**Background**

Pathology laboratories put every tissue sample in a small plastic cassette, marked with the patient's code. Dealers in laboratory equipment want a bench-top printer that takes blank cassettes, marks them and sets them out in order. They will install and service it themselves.

**Goals**

- Hold six colours of blanks, at least 400 in all, and mark any colour on call.
- Print text and codes at 300 dpi or finer. They must survive formalin, alcohol, xylene and hot wax.
- Deliver a cassette every 4 s in a run of one colour.
- Keep at least 120 finished cassettes upright and in order, to be taken out together.
- Need no supplies but cassettes.
- Take orders from the laboratory's network, or from a scanned form.
- Let staff clear a jam within 5 minutes with one hand tool.

**Constraints**

- Cassettes measure 40.5 x 28.5 x 7 mm, with a writing face at 35 or 45 degrees at one end.
- Shut, the printer may be 400 mm wide and 600 mm deep. Cupboards hang 900 mm above the bench, and loading must fit beneath them.
- Mass: at most 35 kg, for two people to lift.
- Supply: 230 V, at most 350 W. Room: 15 to 30 °C, with wax crumbs and dust; surfaces are wiped with alcohol.
- No moving part within reach may trap a hand with more than 50 N.
- IEC 61010-1 applies, with any standard that the marking method brings.
- Volume: 200 a year. Cost to make: at most 9,000 euros.
- The maker has a general machine and sheet-metal shop with an assembly room. Outside firms offer castings, forgings, mouldings, powder printing, extrusion, stamping, rubber parts, plating and painting.

## Design

**What marks the cassette**

The solvents and the wish for no supplies settle this first. Ink must be bought and cured, and thermal transfer needs ribbon. An ultraviolet laser at 355 nm changes the plastic itself and uses nothing up. I take an air-cooled one of 1 W. It is the dearest bought part, so the cost aim allows only one, and every cassette must come to it.

Two galvanometer mirrors steer the beam through a flat-field lens with 130 mm of working distance. With a 5 mm beam the spot is ideally 1.27 x 0.000355 x 130 / 5 = 0.012 mm; a dot at 300 dpi is 0.085 mm. Sharpness isn't the worry. Contrast on each colour is, and only tests will show it.

The laser also brings IEC 60825-1. I aim for Class 1, which means a closed chamber that cassettes can still enter.

**Six colours in 400 mm**

Four hundred blanks in six stacks is 67 each, or 469 mm of height. Six fixed magazines side by side, each 50 mm wide, take 300 mm. With a 155 mm tower for the marking that makes 455 mm, too wide. Turned edge on, at 35 mm each, they would fit, but it would take six pushers, or one that travels, to bring every blank to the one laser. A turret sweeps a circle of 182 mm and brings each magazine to one pusher. Tower and turret then fit in a 350 mm body.

A magazine 570 mm long holds 80 cassettes, and its top stands at 778 mm. A full stack can't be dropped in from above under a cupboard at 900 mm, so the magazines lift off. They hook over guides 90 mm tall, which brings the top to 868 mm on the way out. At 1,200 magazines a year an extrusion die is worthwhile: bore, hooks and guide ribs come in one section, and the rest is sawing, light milling and tapping.

The six magazines weigh about 3.3 kg and their blanks 1.1 kg, at a radius of 70 mm: 0.022 kg m². One station in 0.6 s, at up to 150 degrees a second, asks for 13 rad/s², so 0.3 N m. At full current the motor would give 0.14 N m through 25 to 1, about 3.15 N m after a tenth of loss. At a magazine's corner, 91 mm out, it would stall at 35 N along the corner's path. But a finger 12 mm thick, drawn in between corner and tower wall, presses back on a lever of only 31 mm, and would feel 3.15 / 0.031 = 100 N, and more as it is squeezed flatter. So a fixed resistor holds the motor to a fifth of its current. That leaves 3.15 / 5 = 0.63 N m, twice what the move asks for, and 0.63 / 0.031 = 20 N on the finger. It reaches 50 N only on a lever of 0.63 / 50 = 0.0126 m, with the finger squeezed to under 8 mm; the blow of the moving turret comes on top. Even at full current the belt would pull 99 N, besides its pre-tension, below the lower bearing. That would put 99 x 68.75 / 49 = 139 N on this bearing, little for a 6904. No cable goes to the turret. A notched disc confirms each station.

**One cassette at a time, and no light**

A sprung pawl stands 4.5 mm above the magazine's lips, so it meets only the lowest 7 mm cassette. The exit is 9.5 mm high and can't pass two. On the way back the stack rides over the pawl's sloping back.

The cassette goes through a window in the tower's steel wall, into a milled chute. There it tips onto a ramp of 40 degrees, so faces of 35 and 45 degrees both lie within 5 degrees of level under the lens. A gate blade 28 mm wide stops it across its width and keeps it straight.

A black shutter covers the window except while a cassette passes. One switch proves it shut, another open, and a relay in the laser's enable loop must change over in every cycle. The switches of lid and service hatch, in series, drop the laser's enable and the stepper drivers. The mains switch is at the rear, so a latching stop button on the front, left of the drawer, joins this loop. A single contact that sticks would leave the laser live with lid or hatch off. A second contact at the hatch and a second switch at the lid therefore break the laser's 12 V directly; both are rated for 10 A, against 80 / 12 = 6.7 A.

**Setting them out in order**

One file of 120 cassettes, each 7 mm thick, would be 840 mm long. I use rows of six instead: 25 grooves at 9.5 mm hold 150. Below the gate a curve stands the cassette upright in a lane, and a paddle pushes it sideways into the groove. The drawer then steps out by one groove per full row. This needs one short slide across and one screw lengthwise, and no gripper.

Ejector and paddle share motor, pulleys, carriage and belt clamp, which serves cost and the dealers' spares. Each motor gives 0.17 N m / 6.37 mm = 27 N at stall. A sticky stack needs far less, and a finger can bear it. The drawer's screw could give 2π x 0.26 / 0.008 = 204 N without friction; at 60% efficiency that is about 120 N, against an estimated 15 N of drag. So this motor is held to a quarter of its current, for 120 / 4 = 30 N. A magnet joins pusher and drawer, so a hand can pull the drawer away at any time.

**Plates, posts and skins**

The frame is four aluminium plates on hexagon posts. A casting or weldment would need tooling or machining after welding; these plates are cut, drilled and tapped. They hold 1.55 dm³ of metal, 4.2 kg. In steel they would weigh 12.2 kg, and a machine of 30 kg would become 38 kg. The optical plate is 8 mm thick, stands on 19 mm hexagon bar, and carries laser, mirrors and lens together, so that they stay in line.

The front has rounded, leaning surfaces, so its four large covers are moulded in ABS. I lay three of them askew in their moulds for draft, and only the deck cover needs a slide. The small covers are sintered in nylon, because their moulds wouldn't pay at 200 a year. Sides, rear and lid are 1.5 mm steel, folded and powder coated, with bare screw seats for earth.

**Air, leads and order of building**

Two 80 mm fans blow out at the right, sealed to the panel so that they can't draw their own air. The laser's fans draw room air through a separate duct. Mains runs in sheathed cable from the inlet down through its own grommet, and on below the board shelf. On the motion board only leads of one kind share a type of plug. The screen's lead has a slot in which to swing.

The base hangs in a fixture until every screw from below is in, then gets its feet. Bridge, deck plate and optical plate are built aside and lowered on. Covers follow, and magazines come last. For service, the side panels hook at the front and are screwed at the rear, the left one also through its face. The hatch opens on chute, gate and lens; a thumb screw then frees the throat's cover.

**Check against the brief**

- Six colours, 400 blanks: met, with 480.
- Print at 300 dpi: spot size met by calculation; contrast and solvents to be tested.
- One cassette in 4 s: to be tested. Ejector and paddle need 0.6 + 1.8 = 2.4 s out and back, even one after the other. Marking, falling and ramps must share the rest.
- 120 finished cassettes: met, with 150 in order, all in one collector that rests loose in the drawer.
- No supplies: met.
- Orders: met, by Ethernet and a barcode reader.
- Jam in 5 minutes: one hexagon key opens the hatch's four screws; the time is to be tested.
- Both writing faces: met, within 5 degrees of level.
- Size: met, about 353 x 510 mm shut, and 868 mm high while a magazine is lifted off.
- Mass: met at an estimated 30 kg; to be weighed.
- Power: met. Loads of 137, 80 and 30 W make 247 W, or about 290 W from the mains at 85% efficiency.
- Room of 15 to 30 °C: to be tested, the laser above all.
- Wax, dust and alcohol: to be tested. A skirt on the turret covers its upper bearing, but crumbs can fall through the pawl's slot in the deck.
- Trapping below 50 N: to be measured at turret and drawer. At full current the turret would miss it, with 100 N or more at the tower's wall; at a fifth it presses with about 100 / 5 = 20 N there, besides the blow as it moves. Paddle and ejector meet it, at 27 N. The drawer would miss it as it opens, with up to 120 N, if something stands close in front; at a quarter of the current it gives 120 / 4 = 30 N, twice the drag. It closes only by its magnet, whose pull is to be measured.
- IEC 61010-1 and laser class: to be tested.
- 200 a year: not shown. The processes suit this number, but the hours of machining and assembly have still to be set against what the shop can give.
- Cost: not costed. Parts, bought items and labour must be added up against the 9,000 euros before release. The single laser, shared slides, plate frame and few moulds serve it.

One weak spot stays open: the steppers have no encoders, so a lost step of ejector or paddle may show only at its home sensor. At the drawer a comb and a slot sensor confirm each groove. I must still work out whether a cassette can end up out of order before the home sensor tells; if it can, these two motors need encoders. One need is missed: clean air at the bench. There is no fume filter, and the fans blow into the room. The fume must be measured, and above workplace limits piped to the laboratory's extraction, since a filter would be a supply. Where to draw it off, with how much air and without letting light out, has still to be worked out; the model has no port for it.

Release also waits for the fume to be settled, for turret and full drawer to run at their lower currents without losing steps, and for the force at wall and drawer to be measured. If a finger at the wall feels more than 50 N, turret and wall must move further apart, or a guard must keep fingers out.

design.py (build123d, millimetres) builds the pieces and their assembly, and ends with product, the parts list, where each made piece names the folder of its shop programs. Its other words: bodies: what moves as one, the first standing still; joins: how the copies of a body hold; joints: a tree, each at 0 in the pose drawn; stops: copies that meet at the end of a range; couples: gears, screws, belts and cables; followers: pushed along until they touch; springs: their two ends; cables: drawn only; order: each copy with the way it comes from, and how far; show: about six seconds of the product at work; carries: the load of its use; yearly: how many are made in a year; spec: the ratings, loads, sizes and flows of such a product; drives: what moves each axis; tools: tool points with their payload; unit: two parts of one bought reducer or screw. Part 1 of 5:

FILE: design.py
"""Ultraviolet laser printer for tissue cassettes, with six magazines on a turret.

The origin is on the bench under the middle of the lower fascia; x right, y to the rear, z up.
The turret brings a magazine to the tower's window, the ejector pushes its lowest cassette onto the chute, the gate holds
it under the lens behind a shutter, it drops upright into the lane, and the paddle slides it into a groove of the collector.
The row pusher holds the drawer by a magnet, and steps it out by one groove for each full row.
Covers and the large plates share the machine's origin, so that their holes are laid out from the same sizes.
"""
import functools
import math

from build123d import *


# Body
HALF, REAR = 175, 460
SKIRT_Z, TOP_Z, HOOD_Z = 18, 435, 453
WALL, SHEET, SEAM = 3, 1.5, 0.4  # plastic covers, steel covers, the gap between two covers
CORNER_R, EDGE_R = 10, 2.5
EDGE_BREAK = 0.3  # on the cut edges of steel covers, base plate and magazines
INSIDE_R, ROOT_R, CREASE_RUN_OUT = WALL / 2, WALL / 4, 0.1  # the rounds where two walls of a moulded cover meet, and at the root of a rib or lug
SPLIT_X = -20  # between tower and deck
SIDE_Y, SHOULDER_Y = 44, 212  # where the steel covers begin
SIDE_STEP_Z, LID_Z = 188.5, 420
DECK_Z, BACK_WALL_Y, BACK_WALL_LEAN, BACK_WALL_R = 202, 186, 7, 16
NOSE_Y, NOSE_Z, NOSE_R, CREASE_Z, LEAN = -32, 168, 14, 152, 7.5
BAND_Z, BAND_LEFT_Z, BAND_RIGHT_Z, BAND_STEP_X, BAND_DEEP, LINER = 80, 118.5, 137, (-51, -36), 21.5, 2.5
BAND_FACE, BAND_HALF, BROW_Z = 6, 169, 130.5  # the band's face stands forward at the left of the drawer, and runs on over the mouth as a brow
ROW_X = 56  # middle of drawer, mouth and row
OPENING_W, OPENING_Z, MOUTH_W, MOUTH_Z = 178.5, 33, 190, 116
WINDOW_W, WINDOW_Z = 51, (206.5, 225)  # cassettes pass through the tower's wall here
BUTTON_X, BUTTON_Y, BUTTON_D = (-97, 76), -15, 16
STOP_AT = (-126, 50)  # the stop button, on the fascia at the left of the drawer
VENT_Y, VENT_Z, VENT_PITCH, VENT_D, VENT_RINGS = 275, (152.5, 252.5), 10, 5, 4
SPEAKER_AT, GRILLE_R, GRILLE_SLOT = (97, 144), (5, 10, 15, 20, 25), 2
FEET, FOOT_D, FOOT_H, FOOT_NECK = [(x, y) for x in (-140, 140) for y in (35, 425)], 32, 9, 12
TONGUES = {1: [(SIDE_Y, 60), (SIDE_Y, 142), (SHOULDER_Y, 390)], -1: [(SIDE_Y, 60), (SIDE_Y, 390)]}  # hold each side panel's front edge
TONGUE_X, TONGUE_W, TONGUE_L, RIB = 165.5, 4, 5, 1.8
DRAFT, DECK_TILT, TOWER_TILT, FASCIA_TILT = 0.55, (3, 0, -3), (3, 0, 3), (3, 0, 0)  # the open shells lie askew in their moulds; hood and fascia taper by the draft
SIDE_SCREW_X, SIDE_SCREW_Z = 165, (45, 225, 390)
REAR_SCREW_X, LID_SCREW_Z, SHELF_SCREW_Z = (-100, 0, 100), 425, 61
STAY_AT, STAY_L, REAR_STAY_AT, REAR_STAY_L = (205, 336), 40, (-85, 336), 100  # hold the left and the rear panel to the optical plate
HATCH_Y, HATCH_Z, HATCH_LAP, HATCH_SCREW_OUT, HATCH_SCREW_PITCH = (64, 184), (120, 326), (10, 16), 8, 100  # the opening in the left panel, for jams and the lens
TAPE_T, BAND_TAPES, BAND_TAPE = 0.5, [(x, 9) for x in (-155, -105, -55, 158)], 12  # foam tape and its pads
READER_AT, READER_WINDOW, READER_HOLES, READER_BOSS = (-97, 103), (22, 8), 42, 4  # the barcode reader looks forward, its dark window flush with the band's face
FASCIA_LUGS, LUG_T, LUG_RISE = [(x, 26) for x in (-152, -100, 156)], 1.8, 0.065
BASE_FRONT, LIFT_LIP_W, LIFT_LIP_Y = WALL + 2, 320, 12  # a hand that lifts the fascia bears on the base plate

# Hood and screen, measured across, up and out from the tower's leaning face
HOOD_X, HOOD_W, HOOD_PROUD, HOOD_CHIN, HOOD_CHIN_R, HOOD_R, HOOD_WALL = -97.6, 150.5, 9, 4, 18, 24, 2.5
SCREEN_W, SCREEN_H, SCREEN_MID, SCREEN_BACK, SCREEN_RIM, SCREEN_FRONT = 149, 188, 116, 3, 5.5, 16.5
PICTURE_W, PICTURE_H, PANEL_W, PANEL_H, PANEL_T, BEZEL_T = 122, 163, 128, 168, 5, 2
PANEL_SEAT = SCREEN_FRONT - BEZEL_T - TAPE_T
HINGE_UP, HINGE_X, HINGE_W, HINGE_D, HINGE_PITCH, HINGE_LEAF = 204, (-50, 36), 14, 7, 8, 14
HOOD_SCREWS = [(x, up) for x in (-61, 61) for up in (13, 230)]
BEZEL_SCREWS = [(x, SCREEN_MID + up) for x in (-69.5, 69.5) for up in (-86, 82)]
SCREEN_PADS, PAD_SIZE = (-38, 38), (12, 120)
SCREEN_CABLE, PLUG_GRIP, PLUG_WAY = (0, 184), (12, 6.4, 22), (166, 195)  # USB-C, and the room in which it swings
BACKING_X, BACKING_UP, BACKING_T, BACKING_SCREWS = (-60, 46), (146, 210), 3, [(-50, 153), (36, 153)]
TILT, ARC_R, ARC_HOOK, ARC_X, ARC_T = 30, (39, 47), 5, -21, 2  # a stay, curved about the hinges, ends the tilt
ARC_WAY, ARC_FOOT, ARC_SCREWS = (156, 184), (19, (150, 172)), [(-9, 155), (-9, 167)]

# Cassette, 45 degree writing face
CASSETTE_L, CASSETTE_W, CASSETTE_T = 40.5, 28.5, 7
STACKS = {"white": 72, "green": 71, "pink": 70, "violet": 70, "yellow": 70, "teal": 70}

# Turret. A magazine's section is measured out from the turret's axis, and across
TURRET_X, TURRET_Y = 77.5, 79
STATIONS = (-60, 0, 60, 120, 180, 240)
MAGAZINE_Z, MAGAZINE_L, MAGAZINE_W, MAGAZINE_IN, MAGAZINE_OUT = 207.5, 570, 50, 52.5, 87.5
BORE_IN, BORE_OUT, BORE_W, MAGAZINE_OPEN = 54.6, 84.9, 42, 27  # the bore is deeper than the diagonal of a cassette 29 wide
SLOT_W, SLOT_L, SLOT_FIRST, SLOT_PITCH, SLOTS = 5, 30, 31.5, 60, 9
FLUTE_IN, FLUTE_W, FLUTE_DEEP = 7.5, 3, 0.6  # along each side, from its two edges
EXIT_H, LIP_T, LIP_GAP, LIP_SCREWS = 9.5, 2, 22, (57.5, 84.5)
HOOK_IN, HOOK_W, HOOK_GAP, HOOK_T, PAWL_NOTCH = 46.5, 22, 12, 2, (10, 7)
DISC_D, DISC_Z, DISC_T = 102, (214, 239), 10
COLUMN_AF, COLUMN_BORE, COLUMN_H, COLUMN_SCREW_R, GUIDE_SCREWS = 70, 56, 90, 34, (15, 75)
GUIDE_LEAD, GUIDE_TIP = 8, 7  # head and neck taper over their top
SPINDLE_D, SPINDLE_FLANGE, SPINDLE_PILOT, DISC_SCREW_R, DISC_DOWEL_R = 20, 46, 16, 16, 19
BEARING_D, BEARING_W, BEARING_Z, BEARING_FIT, BEARING_FLOAT = 37, 9, (163, 212), 0.01, 0.2  # 6904 on a k5 journal
HOUSING_D, HOUSING_FLANGE, HOUSING_PILOT, HOUSING_SCREW_R = 46, 64, 44, 27
INDEX_D, INDEX_Z, WHEEL_W, WHEEL_TEETH, KEY_Z, KEY_L, KEY_W, KEY_SUNK = 88, 152.75, 10, 100, 150.2, 8, 6, 3.5
TURRET_CENTRES = 137.6  # for a belt of 400

# Frame: underside and thickness of each plate, and where its posts stand
BASE_Z, BASE_T, BRIDGE_Z, BRIDGE_T, PLATE_Z, PLATE_T, OPTICS_Z, OPTICS_T = 20, 5, 112, 5, 160, 6, 332, 8
BASE_TOP, BRIDGE_TOP, PLATE_TOP, OPTICS_TOP = BASE_Z + BASE_T, BRIDGE_Z + BRIDGE_T, PLATE_Z + PLATE_T, OPTICS_Z + OPTICS_T
BRIDGE_POSTS = [(x, y) for x in (-56, 158) for y in (92, 126)]
PLATE_POSTS = [(-159, 130), (-159, 215), (157, 63), (157, 205)]
UPRIGHTS = [(-112, 160), (-112, 344), (110, 290), (110, 344)]
POST_AF, UPRIGHT_AF = 14, 19  # hexagon bar, for a spanner
DECK_SCREWS = [(TURRET_X + x, TURRET_Y + y) for x, y in ((30, -28), (30, 28), (-30, -28))]
WALL_FEET, LID_TONGUE_Z = [(-10, y) for y in (49, 200)], (423.5, 428.5)

# Belt slides: 9 mm miniature rail, GT2 belt on 20 tooth pulleys; heights from the plate
RAIL_PITCH, BLOCK_L, BLOCK_W, BLOCK_H, BLOCK_HOLES = 20, 28.9, 20, 10, (10, 15)
BELT_PITCH, BELT_W, BELT_BACK, BELT_LAND, BELT_TOOTH, PULLEY_TEETH = 2, 6, 0.38, 0.25, 0.7, 20
PULLEY_R = PULLEY_TEETH * BELT_PITCH / 2 / math.pi
BELT_OFFSET, BELT_H, PULLEY_MID = 22, 12.5, 11.5
CARRIAGE_L, CARRIAGE_H, CARRIAGE_FRONT, CARRIAGE_REAR, CLAMP_T, CLAMP_SCREW_X, CLAMP_SCREW_H = 29, 15.5, -16.5, 16, 3, 9, 6
CLAMP_GROOVES, CLAMP_GROOVE_D, CLAMP_GROOVE_DEEP, CLAMP_GROOVE_Z = 15, 1.5, 0.6, 9
FLAG_Y, SENSOR_H, SENSOR_HOLES, SENSOR_BACK, BUFFER_D, BUFFER_H = -13.5, 6.5, 19, 12, 10, 8
PADDLE_T, PADDLE_SCREWS = 3, [(-13, 12.7), (0, 12.7)]
FEED_Y, FEED_HOME, FEED_STROKE, FEED_PULLEYS = 70, -79.5, 180, (-125.5, 138.5)
EJECT_Y, EJECT_HOME, EJECT_STROKE, EJECT_PULLEYS = 138, 44, 60, (-60, 84)
MOTOR_W, MOTOR_HOLES, MOTOR_PILOT, TENSION = 42.3, 31, 22, 3  # NEMA 17
SLIDE_MOTOR_L, PUSH_MOTOR_L, TURRET_MOTOR_L, GEARBOX_L = 23, 34, 25, 32

# Pawl, measured back from its pushing face
PAWL_X, PAWL_T, PAWL_BORE, PAWL_TIP_Z, PAWL_PIVOT, PAWL_SPRING_X, PAWL_DUCK = 28.5, 4, 3.05, 212, (14, 192.5), 5.5, 17
ARM_Z, ARM_T, FORK_W, FORK_Z = PLATE_TOP + CARRIAGE_H, 4, 12, 197
SPRING_D, SPRING_WIRE, SPRING_COILS, SPRING_FITTED, SPRING_FREE = 6, 0.6, 5, 8.5, 13  # 6.5 N: it keeps the pawl up under a full stack

# Chute
CHUTE_X, CHUTE_W, CHUTE_BACK, CHEEK_T, CHUTE_Z, CHUTE_TOP, CHUTE_Y = -60.5, 30.5, 3, 5, 116, 218.5, (23.5, 108)
LEDGE, CHUTE_SLOPE, TUNNEL_W, TUNNEL_Z, TUNNEL_LEAD, EJECTOR_DEEP = (93, 206.5), 40, 45, (206.8, 215.3), 1.5, 5.5  # the ledge's edge is the top of the ramp
THROAT, THROAT_Z, CURVE_R, CURVE_W, CURVE_FRONT = (30.2, 38.4), (122, 134), 48, 13, 27.5
CHUTE_NOTCH_Y, CHUTE_FEET, CHUTE_DOWELS = 68, [(-42, 80), (-42, 100)], [(-54, 76), (-32, 102)]
CHEEK_Z, CHEEK_SCREWS, THROAT_SCREW = 170, [(34, 179), (90, 180), (101, 198)], (50, 152)

# Gate and the chute's sensors, measured down the ramp and up from it
GATE_DOWN, GATE_W, GATE_T, GATE_TIP, GATE_STROKE, GATE_SEAT, GATE_SLOT = 56, 28, 1.5, 2.5, 10, 22, 7
SOLENOID_UP, SOLENOID_AXIS, SOLENOID_HOLES, SOLENOID_SPACER, PLUNGER_D, PLUNGER_L = 58, 8, 15, 7, 5.5, 38
CHUTE_SENSOR, COLOUR_AT, COLOUR_HOLES, COLOUR_T = (46, CASSETTE_T / 2), (30, CASSETTE_T / 2), 22, 12

# Shutter, midway between the chute and the tower's wall; its flat bracket lies in a milled rebate of the chute
SHUTTER_X, SHUTTER_T, SHUTTER_PIVOT, SHUTTER_SWING = -25.4, 2, (135, 222), 35
SHUTTER_Y, SHUTTER_Z, SHUTTER_TONGUE, SHUTTER_TAB = (47, 111), (200, 232), (14, 193), (153, 163)
ROTARY_X, ROTARY_D, ROTARY_L, ROTARY_HOLES, HUB_D, HUB_HOLES = CHUTE_X + CHUTE_W, 30, 16, 24, 15, 8
SEAT_Y, SEAT_Z, SEAT_R, SEAT_PLAY, SHUTTER_FEET = 92, (178, 200), 3.5, 0.3, [(100, z) for z in (183.5, 194.5)]
SHUTTER_SWITCH, SWITCH_HOLES, SWITCH_T = (162, 231), 9.5, 6.4
LEVER_PIVOT, LEVER_W, LEVER_T, LEVER_SWING = (170, 227), 4, 0.3, 6  # at each end of its swing the shutter holds one lever 1.5 in; it covers the window before it touches the upper one

# Lane, collector and drawer
TRAY_Z, TRAY_T, TRAY_W, TRAY_Y, TRAY_RIM, TRAY_TAB_Y, TAB_L, TAB_HOLE = 67, 5, 176, (12.2, 260.5), 1.8, 255.5, 5, 5.5
ROWS, ROW_PITCH, FIRST_ROW, GROOVE_W, GROOVE_H, RUN_OUT = 25, 9.5, 19, 7.8, 10, 6
RIB_TIP, RIB_POINT, RIB_LAND = 2.5, 1, 0.5  # how far the ribs stand back from the floor's edge, the length of their chamfers, and the land between these
LANE_X, LANE_Y, LANE_W, LANE_BACK, LANE_FLOOR, LANE_TOP, LANE_LEAD = (-70, -35), 30, 8, 12.5, (TRAY_Z - 3, TRAY_Z + 1), 108.5, 1.5
LANE_FEET, LANE_SCREWS, LANE_SENSOR, LANE_LIP, LANE_LIP_Z = [(-62, 41), (-43, 41)], [(-62, 52), (-43, 52)], (-46, 76), 8.5, 83
DRAWER_IN = LANE_Y + LANE_W / 2 - FIRST_ROW  # so far it is drawn in, for the first groove to meet the lane
FRONT_T, FRONT_TOP, FRONT_SCREW_X, FRONT_SCREW_Z, DRAWER_TRAVEL = 12, 82, 55, 50, 245
SLIDE_L, SLIDE_H, SLIDE_T, SLIDE_Y, SLIDE_Z, SLIDE_OUT = 350, 27, 10, 29, 48, 87.5
SLIDE_FIXED_HOLES, SLIDE_MOVING_HOLES, SLIDE_FEET, SLIDE_FOOT_IN, SLIDE_BRACKET_T = (37, 325), (35, 175), 250, 14, 2
PAN_Z, PAN_REAR, COMB_X, COMB_W, COMB_TOOTH, COMB_SENSOR_Y, SENSOR_SPACER = 35, 262, 28, 20, (8, 2), 42, 4

# Row pusher: a carriage on a 9 mm rail and a Tr8 x 8 lead screw, behind and under the collector
PUSH_STROKE, PUSH_Z, PUSH_MOTOR_Y, LEAD_SCREW_L, NUT_HOLES = 230, 51, 319, 275, 16
CATCH_L, CATCH_T, CATCH_WALL, MAGNET_AT, HOME_FLAG = 29, 3.5, 6, (ROW_X - 22, PAN_REAR, PAN_Z + 11), (-16, 7)
BRACKET_W, BRACKET_T, BRACKET_FOOT, BRACKET_HOLES = 70, 2, 26, [(ROW_X + x, 334) for x in (-28, 28)]

# Optics
LENS_X, LENS_Y, BEAM_Z, MIRROR_GAP, MIRROR_SWING = -57, 90, 377, 12, 10
BEAM_X, BEAM_Y = LENS_X - MIRROR_GAP, 295
SCAN_X, SCAN_HALF, GALVO_D, GALVO_STANDOFF = (-90, -27), 30, 15, 12
SCAN_Z, GALVO_FLANGE, GALVO_HOLES, GALVO_DOWEL_R = (360, BEAM_Z + SCAN_HALF), (37, 26, 3), 29, 11.5  # each galvanometer's flange lies on a face of the block
RING_D, RING_T, RING_SCREW_R, LENS_THREAD, TUBE_D, TUBE_WALL = 60, 10, 25, 39, 16, 1.5
LENS_Z, LENS_L, LENS_NECK, LOCK_RING_T, COVER_THREAD = 345, 16, 12, 3, 43  # the lens is screwed up to 2 either way to focus, and locked by its ring
FOCUS_T, FOCUS_SCREWS, FOCUS_FEET = 3, [(x, z) for x in (-84, -36) for z in (372, 397)], [(-78, 140), (-40, 140)]
SHIELD_X, SHIELD_Y, SHIELD_Z, SHIELD_FEET = (-94, -27), (44, 124), 222, [(-70, 136), (-50, 136)]
MASK_Z, MASK_X, MASK_Y = 280, (-61, -40.5), (77, 89)  # the opening passes the beam to the writing face only
LASER_AT, LASER_SIZE, LASER_HOLES, CUBE, CUBE_HOLES, EXPANDER_L = (65, BEAM_Y), (190, 80, 88), (160, 92), 40, 26, 70
LASER_FAN, LASER_FAN_T, LASER_FAN_PITCH, DUCT_W, DUCT_Y, DUCT_Z, DUCT_SCREWS = 40, 20, 42, 154, 340, (372, 430), 100
INTAKE_SLOTS, INTAKE_SLOT, INTAKE_PITCH, INTAKE_Z = 21, (38, 4), 7, 397
DRIVER_AT, DRIVER_HOLES = (-112, 240), 60

# Electrics
SUPPLIES = {"24": (-100, 252.5, 159, 90), "12": (56, 404, 129, 180), "15": (-90, 404, 99, 180)}  # middle, length, and the way that the terminals face
SUPPLY_W, SUPPLY_H = 97, 30
SHELF_Z, SHELF_Y, SHELF_POSTS, SPACER_H, GROMMET_AT, GROMMET_D = 70, (357, REAR - 2 * SHEET), [(x, y) for x in (-160, 160) for y in (372, 436)], 10, (-158, 399), 12
BOARDS = {"motion": (-78, 405, 150, 88), "computer": (48, 405, 86, 80), "marking": (123, 405, 54, 80)}  # middle and size
BOARD_T, BOARD_EDGE, BOARD_HOLE, PLUG_ROW = 1.6, 4, 3.2, 38
MOTORS, INPUTS = ("feed motor", "ejector motor", "pusher motor", "turret motor"), ("feed", "eject", "chute", "lane", "push", "turret", "drawer")
PLUGS = {"supply": (67, 22), **{name: (-54 + 24 * k, PLUG_ROW) for k, name in enumerate(MOTORS)},  # on the motion board
         **{name: (33 + 10 * k, PLUG_ROW) for k, name in enumerate(("gate", "lower fan", "upper fan"))}, "interlock": (68, 2), "laser enable": (68, -12),
         "shutter switches": (68, -26), "stop": (-68, 0), "hatch": (52, -PLUG_ROW), "shutter": (62, -PLUG_ROW),
         **{name: (x, -PLUG_ROW) for name, x in (("host", -60), ("colour", -48), ("left button", -38), ("right button", -30))},
         **{name: (-20 + 10 * k, -PLUG_ROW) for k, name in enumerate(INPUTS)}}
FAN, FAN_T, FAN_HOLES, FAN_X, FAN_FEET = 80, 25, 71.5, 167.5, [(157, VENT_Y + y) for y in (-35, 35)]
FAN_FRAME, FAN_SEAL = 103, 6  # both fans blow out; air comes in by the rear panel's slots
INLET_AT, PORTS_AT, INTERLOCK_AT, EARTH_STUD, EARTH_SCREWS = (-120, 170), (70, 170), (-50, 416), (-98, 125), [(x, 343) for x in (-152, -131, -81.5)]
INLET_HOLES, PORTS_HOLES, INTERLOCK_HOLES, INTERLOCK_T = 40, 78, 22, 10
LID_POWER_AT = (-130, 416)  # the lid's second switch, which breaks the laser's 12 V
INLET_BODY, INLET_LEADS, BOOT_WALL, BOOT_ROOM = (27, 47), {"earth": (12, 2.6), "mains": (-10, 3.5)}, 1.5, 14  # each lead's height and diameter
HATCH_SWITCH_AT, HATCH_SWITCH_SIZE, HATCH_SWITCH_PITCH = (-153, 170), (30, 60, 30), 20
HATCH_KEY_AT, HATCH_KEY, HATCH_KEY_PLAY, HATCH_KEY_STUD = (150, PLATE_TOP + 15), (30, 2, 12), 1.5, (17, 14)  # the key's reach, thickness and height; its studs' offset and pitch
INTERLOCK_REACH = TOP_Z - SHEET - INTERLOCK_AT[1]

# Threads: pitch, clearance hole, countersunk head
PITCH = {2: 0.4, 3: 0.5, 4: 0.7, 5: 0.8, 6: 1, 8: 1.25}
CLEAR = {2: 2.4, 3: 3.4, 4: 4.5, 5: 5.5}
SUNK, PRESS = 2.24, 0.02  # PRESS: a seat is reamed or bored so much under its pin or ring
DOWEL_L, DOWEL_OUT, DOWEL_SLIP = 10, 4, 3.05  # a dowel of 3: its length, how far it stands out, and the reamed hole that slips over it
INSERT_D, INSERT_L = 4, 4  # M3 heat-set insert
CLINCH = {3: 4.2, 4: 5.4}  # holes for self-clinching nuts and standoffs

UP, DOWN, LEFT, RIGHT, FRONT, BACK = (0, 0, 1), (0, 0, -1), (-1, 0, 0), (1, 0, 0), (0, -1, 0), (0, 1, 0)
CUT, KEEP = Mode.SUBTRACT, Mode.INTERSECT
ON = (Align.CENTER, Align.CENTER, Align.MIN)
FACE = Plane((HOOD_X, NOSE_Y, NOSE_Z), x_dir=RIGHT, z_dir=(0, -math.cos(math.radians(LEAN)), math.sin(math.radians(LEAN))))
NOSE_FALL = (NOSE_Z - CREASE_Z) / -NOSE_Y
BUTTONS = [Plane((x, BUTTON_Y, CREASE_Z - BUTTON_Y * NOSE_FALL), x_dir=RIGHT, z_dir=(0, -NOSE_FALL, -1)) for x in BUTTON_X]


# ---- Features that many pieces share; each works on the part that is being built

def about(middle, size):
    return middle - size / 2, middle + size / 2


def grid(x, y, dx, dy):
    return [(u, v) for u in sorted(set(about(x, dx))) for v in sorted(set(about(y, dy)))]


def ring(r, count, start=0, at=(0, 0)):
    return [(at[0] + r * math.cos(a), at[1] + r * math.sin(a)) for a in (math.radians(start + 360 * k / count) for k in range(count))]


def level(points, z):
    return [(x, y, z) for x, y in points]


def across(at, pitch, y):
    """Two points on an upright panel, to either side of at = (x, z)."""
    return [(x, y, at[1]) for x in about(at[0], pitch)]


def block(x, y, z, mode=Mode.ADD):
    with Locations((sum(x) / 2, sum(y) / 2, sum(z) / 2)):
        Box(abs(x[1] - x[0]), abs(y[1] - y[0]), abs(z[1] - z[0]), mode=mode)


def outline(shape):
    """A sketch through corners (u, v) or (u, v, radius)."""
    with BuildSketch(mode=Mode.PRIVATE) as sketch:
        points = [c[:2] for c in shape]
        turning = sum(a[0] * b[1] - a[1] * b[0] for a, b in zip(points, points[1:] + points[:1]))
        Polygon(*(points if turning > 0 else points[::-1]), align=None)
        for u, v, radius in (c for c in shape if len(c) > 2):
            fillet(sketch.vertices().sort_by_distance((u, v, 0))[0], radius)
    return sketch.sketch


def corners(u, v):
    return [(u[0], v[0]), (u[1], v[0]), (u[1], v[1]), (u[0], v[1])]


def oblong(u, v, radius):
    return [(*corner, radius) for corner in corners(u, v)]


def prism(axis, span, shape, mode=Mode.ADD):
    """An outline or sketch in (y, z), (x, z) or (x, y), extruded along x, y or z."""
    plane = {"x": Plane.YZ.offset(min(span)), "y": Plane.XZ.offset(-max(span)), "z": Plane.XY.offset(min(span))}[axis]
    return extrude(plane * (outline(shape) if isinstance(shape, list) else shape), abs(span[1] - span[0]), dir=plane.z_dir, mode=mode)


def turned(shape, mode=Mode.ADD):
    """An outline in (r, z), revolved about z."""
    revolve(Plane.XZ * outline(shape), Axis.Z, mode=mode)


def rod(d, length, points, way, mode=Mode.ADD):
    with Locations(*[Plane(p, z_dir=way) for p in points]):
        Cylinder(d / 2, length, align=ON, mode=mode)


def drill(d, depth, points, way):
    rod(d, depth, points, way, CUT)


def tap(d, depth, points, way):
    """A blind thread, with its core drilled three pitches deeper."""
    drill(d, depth, points, way)
    drill(d - PITCH[d], depth + 3 * PITCH[d], points, way)


def countersink(d, depth, points, way):
    drill(CLEAR[d], depth, points, way)
    with Locations(*[Plane(p, z_dir=way) for p in points]):
        Cone(SUNK * d / 2, CLEAR[d] / 2, (SUNK * d - CLEAR[d]) / 2, align=ON, mode=CUT)


def insert_seat(points, way):
    drill(INSERT_D, INSERT_L + 1.5, points, way)


def flange(a, b, out, up, height, t=SHEET):
    """A square bend of inner radius t and its leg. a to b: where the bend begins, on the sheet's outer face."""
    plane = Plane(a, x_dir=out, z_dir=Vector(out).cross(Vector(up)))
    with BuildSketch(mode=Mode.PRIVATE) as section:
        with BuildLine():
            RadiusArc((0, 0), (2 * t, 2 * t), -2 * t)
            Polyline((2 * t, 2 * t), (2 * t, height), (t, height), (t, 2 * t))
            RadiusArc((t, 2 * t), (0, t), t)
            Line((0, t), (0, 0))
        make_face()
    extrude(plane * section.sketch, (Vector(b) - Vector(a)).length, dir=(Vector(b) - Vector(a)).normalized())


def slots(points, length, width, angle=0):
    with BuildSketch(mode=Mode.PRIVATE) as sketch:
        with Locations(*points):
            SlotOverall(length, width, rotation=angle)
    return sketch.sketch


# ---- The skin, and the covers that are cut from it

def face_y(z, out=0):
    """The tower's leaning face at height z, or a face parallel to it further out."""
    return NOSE_Y + (z - NOSE_Z) * math.tan(math.radians(LEAN)) - out / math.cos(math.radians(LEAN))


@functools.cache
def front_hull(inset):
    """The fascia with its round corners, and the nose that slopes out above it. Outside, the crease between them is rounded, and runs out on the flat sides."""
    half, start = HALF - inset if inset else HALF + CREASE_RUN_OUT, NOSE_Y - 8
    low = CREASE_Z - start * NOSE_FALL + inset * math.hypot(1, NOSE_FALL)
    with BuildPart() as hull:
        prism("z", (SKIRT_Z - inset, HOOD_Z), [(-half, inset, CORNER_R - inset), (half, inset, CORNER_R - inset), (half, REAR), (-half, REAR)])
        nose = outline([(-half, low, NOSE_R - inset), (half, low, NOSE_R - inset), (half, HOOD_Z + 30), (-half, HOOD_Z + 30)])
        extrude(Plane.XZ.offset(-start) * nose, 62, dir=Vector(0, 1, -NOSE_FALL).normalized())
        if not inset:
            block(about(0, 2 * HALF), (start, REAR), (SKIRT_Z, HOOD_Z), KEEP)
            fillet([e for e in hull.edges() if (e.center() - (0, 0, CREASE_Z)).length < 0.1], INSIDE_R)
    return hull.part


def round_hollow(hollow, wall_x):
    """Rounds the corner that runs along the nose, and on round the inner face of the side wall at wall_x."""
    on_wall = [e for e in hollow.edges() if abs(e.center().X - wall_x) < 0.01 and e.center().Z > NOSE_Z + NOSE_R and e.center().Y < SHOULDER_Y]
    fillet(on_wall, INSIDE_R)


def tower_outline(inset, end):
    top = TOP_Z - inset
    return [(face_y(BAND_Z, -inset), BAND_Z), (end, BAND_Z), (end, top), (face_y(top, -inset), top, HOOD_R - HOOD_PROUD - inset)]


def deck_outline(inset, end):
    top, deck = TOP_Z - inset, DECK_Z - inset
    return [(face_y(BAND_Z, -inset), BAND_Z), (end, BAND_Z), (end, top), (BACK_WALL_Y + BACK_WALL_LEAN + inset, top, BACK_WALL_R - inset),
            (BACK_WALL_Y + inset, deck, BACK_WALL_R + inset), (face_y(deck, -inset), deck, max(4 - inset, 2))]


def below_band_top(inset=0):
    left, right, (a, b) = BAND_LEFT_Z - inset, BAND_RIGHT_Z - inset, BAND_STEP_X
    return [(-HALF - 1, 0), (HALF + 1, 0), (HALF + 1, right), (b + inset / 2, right, 8 - inset), (a + inset / 2, left, 8 + inset), (-HALF - 1, left)]


@functools.cache
def groove(inset):
    with BuildPart() as part:
        prism("x", (-HALF - 2, HALF + 2), [(-1, BAND_Z + inset), (BAND_DEEP - inset, BAND_Z + inset, 5 - inset),
                                           (BAND_DEEP - inset, BAND_RIGHT_Z - inset, 5 - inset), (-1, BAND_RIGHT_Z - inset)])
        prism("y", (-2, SIDE_Y), below_band_top(inset), KEEP)
    return part.part


def drawer_outline(gap, top):
    (a, b), low = about(ROW_X, OPENING_W - 2 * gap), OPENING_Z + gap
    return [(a, low, 3 - gap), (b, low, 3 - gap), (b, top), (a, top)]


def pull(tilt):
    """The way that a cover's cavity leaves it, when it lies in the mould turned by tilt."""
    return (Rot(*tilt).inverse() * Pos(FRONT)).position


def drawn(x, y, z, tilt, mode=Mode.ADD):
    """A rib whose tip has the section x, z at the rear of y; it runs forward along the mould's pull, with draft."""
    length, way = y[1] - y[0], pull(tilt)
    more, tip = length * math.tan(math.radians(DRAFT)), Plane.XZ.offset(-y[1])
    root = Pos(way * (length / -way.Y)) * (tip * outline(corners((x[0] - more, x[1] + more), (z[0] - more, z[1] + more))))
    loft([tip * outline(corners(x, z)), root], ruled=True, mode=mode)


def gusset(hollow, side, y, z, tilt):
    """Cut from a cover's hollow, it leaves the rib that carries a tongue, with round roots."""
    drawn(sorted((side * (TONGUE_X - TONGUE_W / 2 - 2), side * (HALF + 5))), (y - 60, y), about(z, RIB), tilt, CUT)
    fillet([e for e in hollow.edges(Select.NEW) if e.length > 2 * RIB], ROOT_R)


def tongue(side, y, z, tilt):
    drawn(about(side * TONGUE_X, TONGUE_W), (y - 1, y + TONGUE_L), about(z, RIB - 0.2), tilt)


@functools.cache
def fascia_hull(inset):
    front, rear = HALF - inset - SIDE_Y * math.tan(math.radians(DRAFT)), HALF - inset
    with BuildPart() as hull:
        prism("z", (SKIRT_Z - inset, BAND_RIGHT_Z + inset), [(-front, inset, CORNER_R - inset), (front, inset, CORNER_R - inset), (rear, SIDE_Y + inset), (-rear, SIDE_Y + inset)])
    return hull.part


def drawer_opening(gap, mode):
    """It narrows toward the rear, for draft."""
    extrude(Plane.XZ * outline(drawer_outline(gap - 0.4, MOUTH_Z)), -(BAND_DEEP - LINER), taper=1, mode=mode)


@functools.cache
def fascia_skin():
    with BuildPart() as part:
        add(fascia_hull(0))
        prism("y", (-1, SIDE_Y), below_band_top(), KEEP)
        prism("x", about(0, 2 * HALF), [(0, BAND_Z), (BAND_DEEP, BAND_Z, 5), (BAND_DEEP, BAND_RIGHT_Z), (0, BAND_RIGHT_Z)], CUT)
        drawer_opening(0, CUT)
    return part.part


def fascia_moulding():
    with BuildPart() as part:
        add(fascia_skin())
        with BuildPart(mode=CUT) as hollow:
            add(fascia_hull(WALL))
            block(about(0, 2 * HALF), (0, BAND_DEEP - LINER), (BAND_Z - WALL, BAND_RIGHT_Z + WALL), CUT)  # ledge under the band
            extrude(Plane.XZ.offset(-BAND_DEEP + LINER) * outline(drawer_outline(-WALL + 0.5, BAND_Z)), BAND_DEEP - LINER, taper=-1, mode=CUT)  # reveal round the drawer
            under_ledge = [e for e in hollow.edges() if abs(e.center().Z - BAND_Z + WALL) < 0.01 and e.center().Y < BAND_DEEP - LINER - 0.01]
            fillet(under_ledge + [e for e in hollow.edges().group_by(Axis.Y)[0] if abs(e.center().X - ROW_X) < OPENING_W / 2 + WALL and e.center().Z > BASE_TOP], INSIDE_R)
            for side in (-1, 1):
                gusset(hollow, side, *TONGUES[side][0], FASCIA_TILT)
            for x, y in FASCIA_LUGS:
                loft([Plane.XZ.offset(-at) * outline(corners(about(x, w), (BASE_TOP, BASE_TOP + LUG_T + (y - at) * LUG_RISE))) for at, w in ((0, 13), (y + 5, 12))], mode=CUT)
                fillet(hollow.edges(Select.NEW), ROOT_R)
            loft([Plane.XZ.offset(-at) * outline(corners(about(0, LIFT_LIP_W - at * 2 * LUG_RISE), (SKIRT_Z, BASE_Z - (at - BASE_FRONT) * LUG_RISE))) for at in (0, LIFT_LIP_Y)], mode=CUT)
            fillet(hollow.edges().sort_by_distance((0, WALL, BASE_Z))[0], INSIDE_R)
        for side in (-1, 1):
            tongue(side, *TONGUES[side][0], FASCIA_TILT)
    return part.part


def make_lower_fascia():
    with BuildPart() as part:
        add(fascia_moulding())
        drill(CLEAR[3], WALL, level(FASCIA_LUGS, BASE_TOP), UP)
        drill(BUTTON_D + 0.3, WALL, [(STOP_AT[0], 0, STOP_AT[1])], BACK)
    return part.part


AT_READER = Plane((READER_AT[0], BAND_FACE + LINER + READER_BOSS, READER_AT[1]), x_dir=RIGHT, z_dir=BACK)
READER_SCREWS = across(READER_AT, READER_HOLES, AT_READER.origin.Y)


@functools.cache
def band_face(inset):
    """What stands forward in the groove: all of its left part, and the brow."""
    half, front, rear, edge = BAND_HALF - inset, BAND_FACE + inset, BAND_DEEP - 1, ROW_X - OPENING_W / 2 - inset
    with BuildPart() as part:
        prism("z", (BAND_Z, BAND_RIGHT_Z), [(-half, front, CORNER_R - inset), (half, front, CORNER_R - inset), (half, rear), (-half, rear)])
        prism("y", (0, BAND_DEEP), [(edge, BAND_Z - 1), (HALF, BAND_Z - 1), (HALF, BROW_Z + inset), (edge, BROW_Z + inset, 3 + inset)], CUT)
        add(groove(inset), mode=KEEP)
    return part.part


def make_band():
    window = oblong(*[about(at, size + 0.6) for at, size in zip(READER_AT, READER_WINDOW)], 0.5)
    with BuildPart() as part:
        add(groove(0))
        add(groove(LINER), mode=CUT)
        add(fascia_hull(0), mode=KEEP)
        prism("y", (BAND_DEEP - 6, SIDE_Y), oblong(about(ROW_X, MOUTH_W), (BAND_Z + LINER + 0.5, MOUTH_Z), 3), CUT)
        add(band_face(0))
        with BuildPart(mode=CUT):
            add(band_face(LINER))
            block((BAND_STEP_X[1], HALF), (0, SIDE_Y), (BAND_Z, BAND_RIGHT_Z), CUT)  # the brow is solid
        prism("y", (-1, SIDE_Y), drawer_outline(0, FRONT_TOP + 5), CUT)
        prism("y", (BAND_DEEP - LINER - 1, SIDE_Y), oblong((-BAND_HALF + 10, BAND_STEP_X[0]), (BAND_Z + 8, BAND_LEFT_Z - 2 * LINER), 3), CUT)  # open at the rear
        prism("y", (BAND_FACE, BAND_FACE + LINER), window, CUT)
        rod(8, READER_BOSS, READER_SCREWS, FRONT)
        insert_seat(READER_SCREWS, FRONT)
        for x, y in BAND_TAPES:
            block(about(x, BAND_TAPE + 1), about(y, BAND_TAPE + 1), (BAND_Z, BAND_Z + TAPE_T), CUT)
    return part.part


@functools.cache
def deck_skin():
    with BuildPart() as part:
        prism("x", (SPLIT_X + SEAM / 2, HALF), deck_outline(0, SHOULDER_Y))
        fillet([e for e in part.edges().group_by(Axis.X)[-1] if BAND_Z + 1 < e.center().Z and e.center().Y < SHOULDER_Y - 1], EDGE_R)
        add(front_hull(0), mode=KEEP)
    return part.part


def deck_moulding():
    with BuildPart() as part:
        add(deck_skin())
        with BuildPart(mode=CUT) as hollow:
            prism("x", (SPLIT_X - 1, HALF), deck_outline(WALL, SHOULDER_Y + 1))
            add(front_hull(WALL), mode=KEEP)
            round_hollow(hollow, HALF - WALL)
            for y, z in TONGUES[1][1:]:
                gusset(hollow, 1, y, z, DECK_TILT)
        prism("y", (-1, REAR), below_band_top(), CUT)
        block((0, HALF + 1), (SIDE_Y, REAR), (BAND_Z, SIDE_STEP_Z), CUT)
        for y, z in TONGUES[1][1:]:
            tongue(1, y, z, DECK_TILT)
        with BuildSketch(Plane.XY.offset(DECK_Z - WALL)):  # for the spindle and the pawl
            with Locations((TURRET_X, TURRET_Y)):
                Circle(HOUSING_D / 2 + 1)
            add(outline(oblong((SPLIT_X - 5, PAWL_X + 20), about(TURRET_Y, PAWL_T + 3), 2)))
        extrude(amount=WALL, taper=-4, mode=CUT)
    return part.part


def button_hole(button):
    drill(BUTTON_D + 0.3, WALL + 2, [button.offset(1).origin], -button.z_dir)


def make_deck_cover():
    with BuildPart() as part:
        add(deck_moulding())
        button_hole(BUTTONS[1])
        countersink(3, WALL, level(DECK_SCREWS, DECK_Z), DOWN)  # under the turret
    return part.part


@functools.cache
def tower_skin():
    half = HOOD_W / 2 - HOOD_WALL + 1.5
    with BuildPart() as part:
        prism("x", (-HALF, SPLIT_X - SEAM / 2), tower_outline(0, SHOULDER_Y))
        add(front_hull(0), mode=KEEP)
        prism("y", (SHOULDER_Y - HOOD_WALL, SHOULDER_Y), oblong(about(HOOD_X, 2 * half), (TOP_Z - 5, HOOD_Z - HOOD_WALL - 0.2), 1.5))  # closes the hood's end
        fillet(part.edges().filter_by(Axis.X).sort_by_distance((HOOD_X, SHOULDER_Y - HOOD_WALL, TOP_Z))[0], INSIDE_R)
    return part.part


def tower_moulding():
    way = pull(TOWER_TILT)
    with BuildPart() as part:
        add(tower_skin())
        with BuildPart(mode=CUT) as hollow:
            prism("x", (-HALF, 0), tower_outline(WALL, SHOULDER_Y + 1))
            add(front_hull(WALL), mode=KEEP)
            round_hollow(hollow, WALL - HALF)
            for y, z in TONGUES[-1][1:]:
                gusset(hollow, -1, y, z, TOWER_TILT)
        prism("y", (-1, REAR), below_band_top(), CUT)
        block((-HALF - 1, -HALF + WALL), (SIDE_Y, REAR), (BAND_Z, LID_Z + SEAM), CUT)
        for y, z in TONGUES[-1][1:]:
            tongue(-1, y, z, TOWER_TILT)
        extrude(FACE.offset(1) * outline(oblong((BACKING_X[0] - 3, BACKING_X[1] + 3), (BACKING_UP[0] - 3, BACKING_UP[1] + 3), 8)), WALL + 2, dir=-way, mode=CUT)  # for the hinge plate
        drill(CLEAR[3] + 0.4, WALL + 2, [FACE.from_local_coords(p) + way * 2.5 for p in level(HOOD_SCREWS, -WALL / 2)], -way)
    return part.part


def make_tower_cover():
    with BuildPart() as part:
        add(tower_moulding())
        button_hole(BUTTONS[0])
    return part.part


WALL_X = SPLIT_X - SEAM / 2


def make_tower_wall():
    """Steel between the beam and the turret. It stands on the deck plate, and its front flange carries the tower."""
    bend, gap, top, low, foot = 2 * SHEET, WALL + 0.3, TOP_Z - WALL - 0.3, DECK_Z - WALL, PLATE_TOP + 2 * SHEET
    (a, b), (c, d) = [about(y, 18) for _, y in WALL_FEET]
    fold = [(face_y(z, -WALL - bend), z) for z in (NOSE_Z + 5, TOP_Z - 22)]
    with BuildPart() as part:
        prism("x", (WALL_X - SHEET, WALL_X), [*fold, (face_y(fold[1][1] + 2, -gap), fold[1][1] + 2), (face_y(top, -gap), top, HOOD_R - HOOD_PROUD - gap), (SHOULDER_Y, top),
                                              (SHOULDER_Y, low - 10), (d, low - 10), (d, foot), (c, foot), (c, low, 4), (b, low, 4), (b, foot), (a, foot), (a, fold[0][1])])
        prism("x", (WALL_X - SHEET, WALL_X), oblong((SHOULDER_Y - 5, SHOULDER_Y + TONGUE_L), LID_TONGUE_Z, 1.5))  # holds the lid's front edge
        prism("x", (WALL_X - SHEET, WALL_X), oblong(about(TURRET_Y, WINDOW_W), WINDOW_Z, 2), CUT)
        block((WALL_X - SHEET, WALL_X), about(TURRET_Y, PAWL_T + 3), (low, WINDOW_Z[0]), CUT)
        flange(*[(WALL_X, y, z) for y, z in fold], FACE.z_dir, LEFT, 23)
        for ends in ((a, b), (c, d)):
            flange(*[(WALL_X - SHEET, y, foot) for y in ends], DOWN, RIGHT, 17)
        drill(CLEAR[3], SHEET, level(WALL_FEET, PLATE_TOP), UP)
        drill(CLEAR[3], SHEET, [FACE.from_local_coords(p) for p in level(HOOD_SCREWS[2:], -WALL)], -FACE.z_dir)
    return part.part


@functools.cache
def hood_hull(inset):
    top, out, deep = HOOD_Z - inset, HOOD_PROUD - inset, 260
    more = deep * math.tan(math.radians(DRAFT)) - inset
    half, low = HOOD_W / 2 + more, HOOD_CHIN - more
    with BuildPart() as hull:
        prism("x", about(HOOD_X, 2 * HOOD_W), [(face_y(CREASE_Z, out), CREASE_Z), (SHOULDER_Y + inset, CREASE_Z), (SHOULDER_Y + inset, top), (face_y(top, out), top, HOOD_R - inset)])
        chin = [(-half, low, HOOD_CHIN_R + more), (half, low, HOOD_CHIN_R + more), (half, 400), (-half, 400)]
        extrude(FACE.offset(-deep) * outline(chin), deep + 20, taper=DRAFT, mode=KEEP)
        fillet([e for e in hull.edges() if (abs(e.center().X - HOOD_X) > HOOD_W / 2 - HOOD_CHIN_R or e.center().Z < NOSE_Z + 10)
                and (abs(FACE.to_local_coords(e.center()).Z - out) < 0.1 or e.center().Z > TOP_Z)], 4 - inset)
    return hull.part


def screen_recess(inset):
    low, high, floor = SCREEN_MID - SCREEN_H / 2 - 0.8 - inset, SCREEN_MID + SCREEN_H / 2 + 1.5 + inset, HOOD_WALL - 2 * inset
    across = Plane(FACE.origin, x_dir=FACE.y_dir, z_dir=FACE.x_dir)
    extrude(across * outline([(low, floor), (high, floor), (high + 0.5, 20), (low - 0.5, 20)]), HOOD_W, both=True, mode=CUT)


@functools.cache
def hood_skin():
    with BuildPart() as part:
        add(hood_hull(0))
        screen_recess(0)
    return part.part


HINGE_FEET = [p for x in HINGE_X for p in grid(x, HINGE_UP, HINGE_PITCH, 0)]
HINGE_LEAVES = [p for x in HINGE_X for p in grid(x + HINGE_W + 0.5, HINGE_UP - HINGE_LEAF, HINGE_PITCH, 0)]
SCREEN_OUTLINE = oblong(about(0, SCREEN_W), about(SCREEN_MID, SCREEN_H), 2.5)


ARC_SLOT = oblong((ARC_X - 1, ARC_X + 2 * ARC_T), ARC_WAY, 1)


def screen_ways():
    """Openings for the display's plug and for the stay."""
    with BuildSketch(mode=Mode.PRIVATE) as sketch:
        add(outline(oblong(about(SCREEN_CABLE[0], PLUG_GRIP[0] + 6), PLUG_WAY, 5)))
        add(outline(ARC_SLOT))
    return sketch.sketch


def hood_moulding():
    with BuildPart() as part:
        add(hood_skin())
        with BuildPart(mode=CUT):
            add(hood_hull(HOOD_WALL))
            screen_recess(HOOD_WALL)
            with Locations(FACE), Locations(*level(HOOD_SCREWS, 0)):
                Cone(4, 4.2, HOOD_PROUD, align=ON, mode=CUT)
        prism("x", (-HALF - 5, 0), tower_outline(0, SHOULDER_Y + 1), CUT)
        with Locations(FACE):
            insert_seat(level(HOOD_SCREWS, 0), UP)
            drill(CLEAR[3], HOOD_WALL, level(HINGE_FEET, 0), UP)
        extrude(FACE * screen_ways(), HOOD_WALL, dir=FACE.z_dir, mode=CUT)
    return part.part


def make_hood():
    with BuildPart() as part:
        add(hood_moulding())
        with Locations(FACE):
            countersink(3, HOOD_WALL, level(BACKING_SCREWS, HOOD_WALL), DOWN)
    return part.part


def make_hinge_plate():  # spreads the hinges' torque over the hood
    with BuildPart() as part:
        prism("z", (0, BACKING_T), oblong(BACKING_X, BACKING_UP, 6))
        drill(CLEAR[3], BACKING_T, level(HINGE_FEET, 0), UP)
        drill(3, BACKING_T, level(BACKING_SCREWS, 0), UP)
        prism("z", (0, BACKING_T), screen_ways(), CUT)
    return part.part


def make_screen_bezel():
    with BuildPart() as part:
        prism("z", (SCREEN_RIM, SCREEN_FRONT), SCREEN_OUTLINE)
        chamfer(part.edges().group_by(Axis.Z)[-1], 1.2)
        prism("z", (SCREEN_RIM, SCREEN_FRONT - BEZEL_T), oblong(about(0, SCREEN_W - 4), about(SCREEN_MID, SCREEN_H - 4), 1), CUT)
        prism("z", (SCREEN_RIM, SCREEN_FRONT), oblong(about(0, PICTURE_W), about(SCREEN_MID, PICTURE_H), 0.5), CUT)
        rod(8, SCREEN_FRONT - SCREEN_RIM - 1, level(BEZEL_SCREWS, SCREEN_RIM), UP)
        insert_seat(level(BEZEL_SCREWS, SCREEN_RIM), UP)
        for x in HINGE_X:  # room for the hinge's foot
            block(about(x, HINGE_W + 1), (HINGE_UP, HINGE_UP + 10), (SCREEN_RIM, HOOD_PROUD + 1), CUT)
    return part.part


def make_screen_back():
    t = SCREEN_RIM - SCREEN_BACK
    with BuildPart() as part:
        prism("z", (SCREEN_BACK, SCREEN_RIM), oblong(about(0, SCREEN_W), (SCREEN_MID - SCREEN_H / 2, HINGE_UP + 1), 2.5))
        for x in HINGE_X:
            block(about(x, HINGE_W + 1), (HINGE_UP - 6, HINGE_UP + 6), (SCREEN_BACK, SCREEN_RIM), CUT)
        countersink(3, t, level(BEZEL_SCREWS + HINGE_LEAVES + ARC_SCREWS, SCREEN_BACK), UP)
        prism("z", (SCREEN_BACK, SCREEN_RIM), oblong(*[about(at, size + 2.5) for at, size in zip(SCREEN_CABLE, PLUG_GRIP)], 2), CUT)
        prism("z", (SCREEN_BACK, SCREEN_RIM), ARC_SLOT, CUT)
    return part.part


def make_screen_stay():
    """It goes straight through its slots while the screen is down; at full tilt its hook lies flat behind the hinge plate."""
    (inner, outer), (foot, foot_up), behind, root = ARC_R, ARC_FOOT, -HOOD_PROUD - BACKING_T, SCREEN_RIM - ARC_T
    hinge = Pos(HINGE_UP, HOOD_PROUD)
    with BuildSketch(mode=Mode.PRIVATE) as arc:
        with Locations(hinge):
            Circle(outer)
        add(hinge * Rot(Z=TILT) * outline(corners((-outer - ARC_HOOK + 1, -inner), (behind - ARC_HOOK, behind))))
        with Locations(hinge):
            Circle(inner, mode=CUT)
        add(hinge * Rot(Z=TILT) * outline(corners(about(0, 3 * outer), (behind - ARC_HOOK, outer))), mode=KEEP)
        add(outline(corners((0, HINGE_UP), (-2 * outer, root))), mode=KEEP)
    ends = [HINGE_UP - math.sqrt(r ** 2 - (HOOD_PROUD - root) ** 2) for r in ARC_R]
    with BuildPart() as part:
        prism("x", (ARC_X, ARC_X + ARC_T), arc.sketch)
        flange(*[(ARC_X, up, root) for up in ends], UP, RIGHT, foot, ARC_T)
        prism("z", (SCREEN_RIM, SCREEN_RIM + ARC_T), oblong((ARC_X + 3 * ARC_T, ARC_X + foot), foot_up, 2))
        drill(3, ARC_T, level(ARC_SCREWS, SCREEN_RIM), UP)
    return part.part

def make_drawer_front():
    bosses = [(x, FRONT_T, FRONT_SCREW_Z) for x in about(ROW_X, 2 * FRONT_SCREW_X)]
    with BuildPart() as part:
        prism("y", (0, FRONT_T), drawer_outline(0.8, FRONT_TOP))
        chamfer(part.edges().group_by(Axis.Y)[0], 0.6)
        prism("y", (WALL, FRONT_T), oblong(about(ROW_X, OPENING_W - 8), (OPENING_Z + 4, FRONT_TOP - WALL), 2), CUT)  # the rim is the finger grip
        for x, _, _ in bosses:
            block(about(x, 2), (1, FRONT_T), (OPENING_Z + 2, FRONT_TOP - 1))
        rod(10, FRONT_T - 1, bosses, FRONT)
        insert_seat(bosses, FRONT)
    return part.part


def brushed(sheet, outward):
    """A steel cover with the cut edges of its outer side broken; the holes under screw heads stay as they are cut."""
    with BuildPart() as part:
        add(sheet)
        face = part.faces().sort_by(Axis((0, 0, 0), outward))[-1]
        bends = [f for f in part.faces().filter_by(GeomType.CYLINDER) if abs(f.radius - 2 * SHEET) < 0.01]
        folds = {e for f in bends for e in f.edges().filter_by(GeomType.LINE)}
        rim = [(f, e) for f in part.faces() if f == face or folds.intersection(f.edges()) for e in f.outer_wire().edges() if e not in folds]
        if openings := [e for wire in face.inner_wires() for e in wire.edges() if not e.is_closed or 2 * e.radius > VENT_D - 0.1]:
            chamfer(openings, EDGE_BREAK)
        diamond = outline(ring(EDGE_BREAK, 4)).face()
        add([Solid.sweep(Plane(e @ 0, x_dir=f.normal_at(e @ 0), z_dir=e % 0) * diamond, e) for f, e in rim], mode=CUT)
    return part.part


def side_flanges(side, front_top, top_from):
    """The four flanges of a side panel: the lowest hooks under the base plate, the front ones take the tongues, the rear one is screwed."""
    x, bend, inward = side * HALF, 2 * SHEET, (-side, 0, 0)
    low, high, front, rear = BASE_Z - SHEET + bend, LID_Z - bend, SIDE_Y + SEAM + bend, REAR - bend
    flange((x, front + 4, low), (x, rear - 4, low), DOWN, inward, 17)
    flange((x, top_from + 4, high), (x, rear - 8, high), UP, inward, 12)
    flange((x, front, low + 6), (x, front, front_top), FRONT, inward, 15)
    flange((x, rear, low + 4), (x, rear, high - 4), BACK, inward, 17)
    drill(CLEAR[4], SHEET, [(side * SIDE_SCREW_X, REAR, z) for z in SIDE_SCREW_Z], FRONT)
    for y, z in TONGUES[side]:
        prism("y", (y, y + bend), oblong(about(side * TONGUE_X, TONGUE_W + 1.2), about(z, RIB + 1), 0.5), CUT)


def right_panel_sheet():
    bend, rings = 2 * SHEET, range(-VENT_RINGS, VENT_RINGS + 1)
    low, high, front, rear, step = BASE_Z - SHEET + bend, LID_Z - bend, SIDE_Y + SEAM + bend, REAR - bend, SIDE_STEP_Z - SEAM
    shoulder = SHOULDER_Y + SEAM + bend
    vents = [(VENT_Y + VENT_PITCH * (i + j / 2), z + VENT_PITCH * j * math.sqrt(3) / 2) for z in VENT_Z for i in rings for j in rings if abs(i + j) <= VENT_RINGS]
    with BuildSketch() as blank:
        add(outline([(front, low), (rear, low), (rear, high), (shoulder, high), (shoulder, step), (front, step)]))
        with Locations(*vents):
            Circle(VENT_D / 2, mode=CUT)
        with Locations(SPEAKER_AT):
            for r in GRILLE_R:
                bridge = math.degrees(2.2 / r)
                for start in (0, 180):
                    SlotArc(Edge.make_circle(r, start_angle=start + bridge, end_angle=start + 180 - bridge), GRILLE_SLOT, mode=CUT)
    with BuildPart() as part:
        prism("x", (HALF - SHEET, HALF), blank.sketch)
        flange((HALF, shoulder, step + 2), (HALF, shoulder, high - 2), FRONT, LEFT, 15)
        side_flanges(1, step - 3, shoulder)
    return part.part


def make_right_panel():
    return brushed(right_panel_sheet(), RIGHT)


HATCH_SCREWS = [(-HALF, y, z) for y in about(sum(HATCH_Y) / 2, HATCH_SCREW_PITCH) for z in (HATCH_Z[0] - HATCH_SCREW_OUT, HATCH_Z[1] + HATCH_SCREW_OUT)]
HATCH_STUDS = [(-HALF, HATCH_KEY_AT[0] - HATCH_KEY_STUD[0], z) for z in about(HATCH_KEY_AT[1], HATCH_KEY_STUD[1])]


def left_panel_sheet():
    bend = 2 * SHEET
    with BuildPart() as part:
        block((-HALF, SHEET - HALF), (SIDE_Y + SEAM + bend, REAR - bend), (BASE_Z - SHEET + bend, LID_Z - bend))
        side_flanges(-1, LID_Z - bend - 4, SIDE_Y + SEAM + bend)
        prism("x", (-HALF, SHEET - HALF), oblong(HATCH_Y, HATCH_Z, 8), CUT)
        drill(CLEAR[4], SHEET, [(-HALF, *STAY_AT)], RIGHT)
        drill(CLINCH[3], SHEET, HATCH_SCREWS, RIGHT)
    return part.part


def make_left_panel():
    return brushed(left_panel_sheet(), LEFT)


def service_hatch_sheet():
    """It laps the opening, so that no light passes. A screw at each corner holds it, and it can leave only straight out, with its key out of the safety switch."""
    y, z = [(a - lap, b + lap) for (a, b), lap in zip((HATCH_Y, HATCH_Z), HATCH_LAP)]
    with BuildPart() as part:
        prism("x", (-HALF - SHEET, -HALF), oblong(y, z, 10))
        drill(CLEAR[3], SHEET, HATCH_SCREWS, LEFT)
        drill(4, SHEET, HATCH_STUDS, LEFT)
    return part.part


def make_service_hatch():
    return brushed(service_hatch_sheet(), LEFT)


def lid_sheet():
    bend, drop = 2 * SHEET, TOP_Z - LID_Z - SEAM
    half, front, rear = HALF - bend, SHOULDER_Y + SEAM + bend, REAR - bend
    with BuildPart() as part:
        block((-half, half), (front, rear), (TOP_Z - SHEET, TOP_Z))
        for side, y, way in ((-1, front, FRONT), (1, rear, BACK)):
            flange((side * half, front + 0.5, TOP_Z), (side * half, rear - 0.5, TOP_Z), (side, 0, 0), DOWN, drop)
            flange((2 - half, y, TOP_Z), (half - 2, y, TOP_Z), way, DOWN, drop)
        block(about(WALL_X - SHEET / 2, SHEET + 1), (SHOULDER_Y, front), (LID_TONGUE_Z[0] - 0.3, LID_TONGUE_Z[1]), CUT)
        drill(CLEAR[3], SHEET, [(x, REAR, LID_SCREW_Z) for x in REAR_SCREW_X], FRONT)
    return part.part


def make_lid():
    return brushed(lid_sheet(), UP)


PANEL_Y = REAR - SHEET
SOCKET_HOLES = across(INLET_AT, INLET_HOLES, PANEL_Y) + across(PORTS_AT, PORTS_HOLES, PANEL_Y)
LID_HOLES, SIDE_HOLES = [(x, PANEL_Y, LID_SCREW_Z) for x in REAR_SCREW_X], [(x, PANEL_Y, z) for x in (-SIDE_SCREW_X, SIDE_SCREW_X) for z in SIDE_SCREW_Z]
SHELF_HOLES, DUCT_HOLES = [(x, PANEL_Y, SHELF_SCREW_Z) for x in REAR_SCREW_X], across((LASER_AT[0], DUCT_Z[0] - 9), DUCT_SCREWS, PANEL_Y)
LID_SWITCH_HOLES = across(INTERLOCK_AT, INTERLOCK_HOLES, PANEL_Y) + across(LID_POWER_AT, INTERLOCK_HOLES, PANEL_Y)


def rear_panel_sheet():
    y, low, half = PANEL_Y, BASE_Z + SHEET, HALF - 3.5
    with BuildPart() as part:
        prism("y", (y - SHEET, y), oblong((-half, half), (low, TOP_Z - 3.5), 2))
        flange((-120, y, low), (120, y, low), DOWN, FRONT, 17)
        drill(CLEAR[4], SHEET, across(REAR_STAY_AT, 0, y)[:1], FRONT)
        prism("y", (y - SHEET, y), oblong(about(INLET_AT[0], 27.5), about(INLET_AT[1], 47.5), 1.5), CUT)  # IEC 60320 C14 with switch and fuse
        prism("y", (y - SHEET, y), oblong(about(PORTS_AT[0], 64), about(PORTS_AT[1], 22), 1.5), CUT)  # USB-A 2.0, USB-A 3.0 and RJ45 couplers
        prism("y", (y - SHEET, y), slots([(x, 310) for x in range(-120, 121, 10)], 40, 3, 90), CUT)  # air for the case
        prism("y", (y - SHEET, y), slots([(LASER_AT[0] + INTAKE_PITCH * (k - INTAKE_SLOTS // 2), INTAKE_Z) for k in range(INTAKE_SLOTS)], *INTAKE_SLOT, 90), CUT)  # air for the laser
        drill(CLINCH[3], SHEET, SOCKET_HOLES + LID_HOLES + SIDE_HOLES, FRONT)
        drill(CLEAR[3], SHEET, LID_SWITCH_HOLES + SHELF_HOLES + DUCT_HOLES, FRONT)
        drill(4, SHEET, across(EARTH_STUD, 0, y)[:1], FRONT)
    return part.part


def make_rear_panel():
    return brushed(rear_panel_sheet(), BACK)


def make_laser_duct():  # leads room air from the rear panel to the laser's fans; the lid is its roof
    bend, (left, right), (low, top), rear = 2 * SHEET, about(LASER_AT[0], DUCT_W), DUCT_Z, PANEL_Y - SHEET
    with BuildPart() as part:
        block((left + bend, right - bend), (DUCT_Y, rear - bend), (low, low + SHEET))
        for x, way in ((left + bend, LEFT), (right - bend, RIGHT)):
            flange((x, DUCT_Y, low), (x, rear - bend, low), way, UP, top - low)
        flange((left + 2 * bend, rear - bend, low + SHEET), (right - 2 * bend, rear - bend, low + SHEET), BACK, DOWN, 17)
        drill(CLINCH[3], SHEET, [(x, rear, z) for x, _, z in DUCT_HOLES], FRONT)
    return part.part
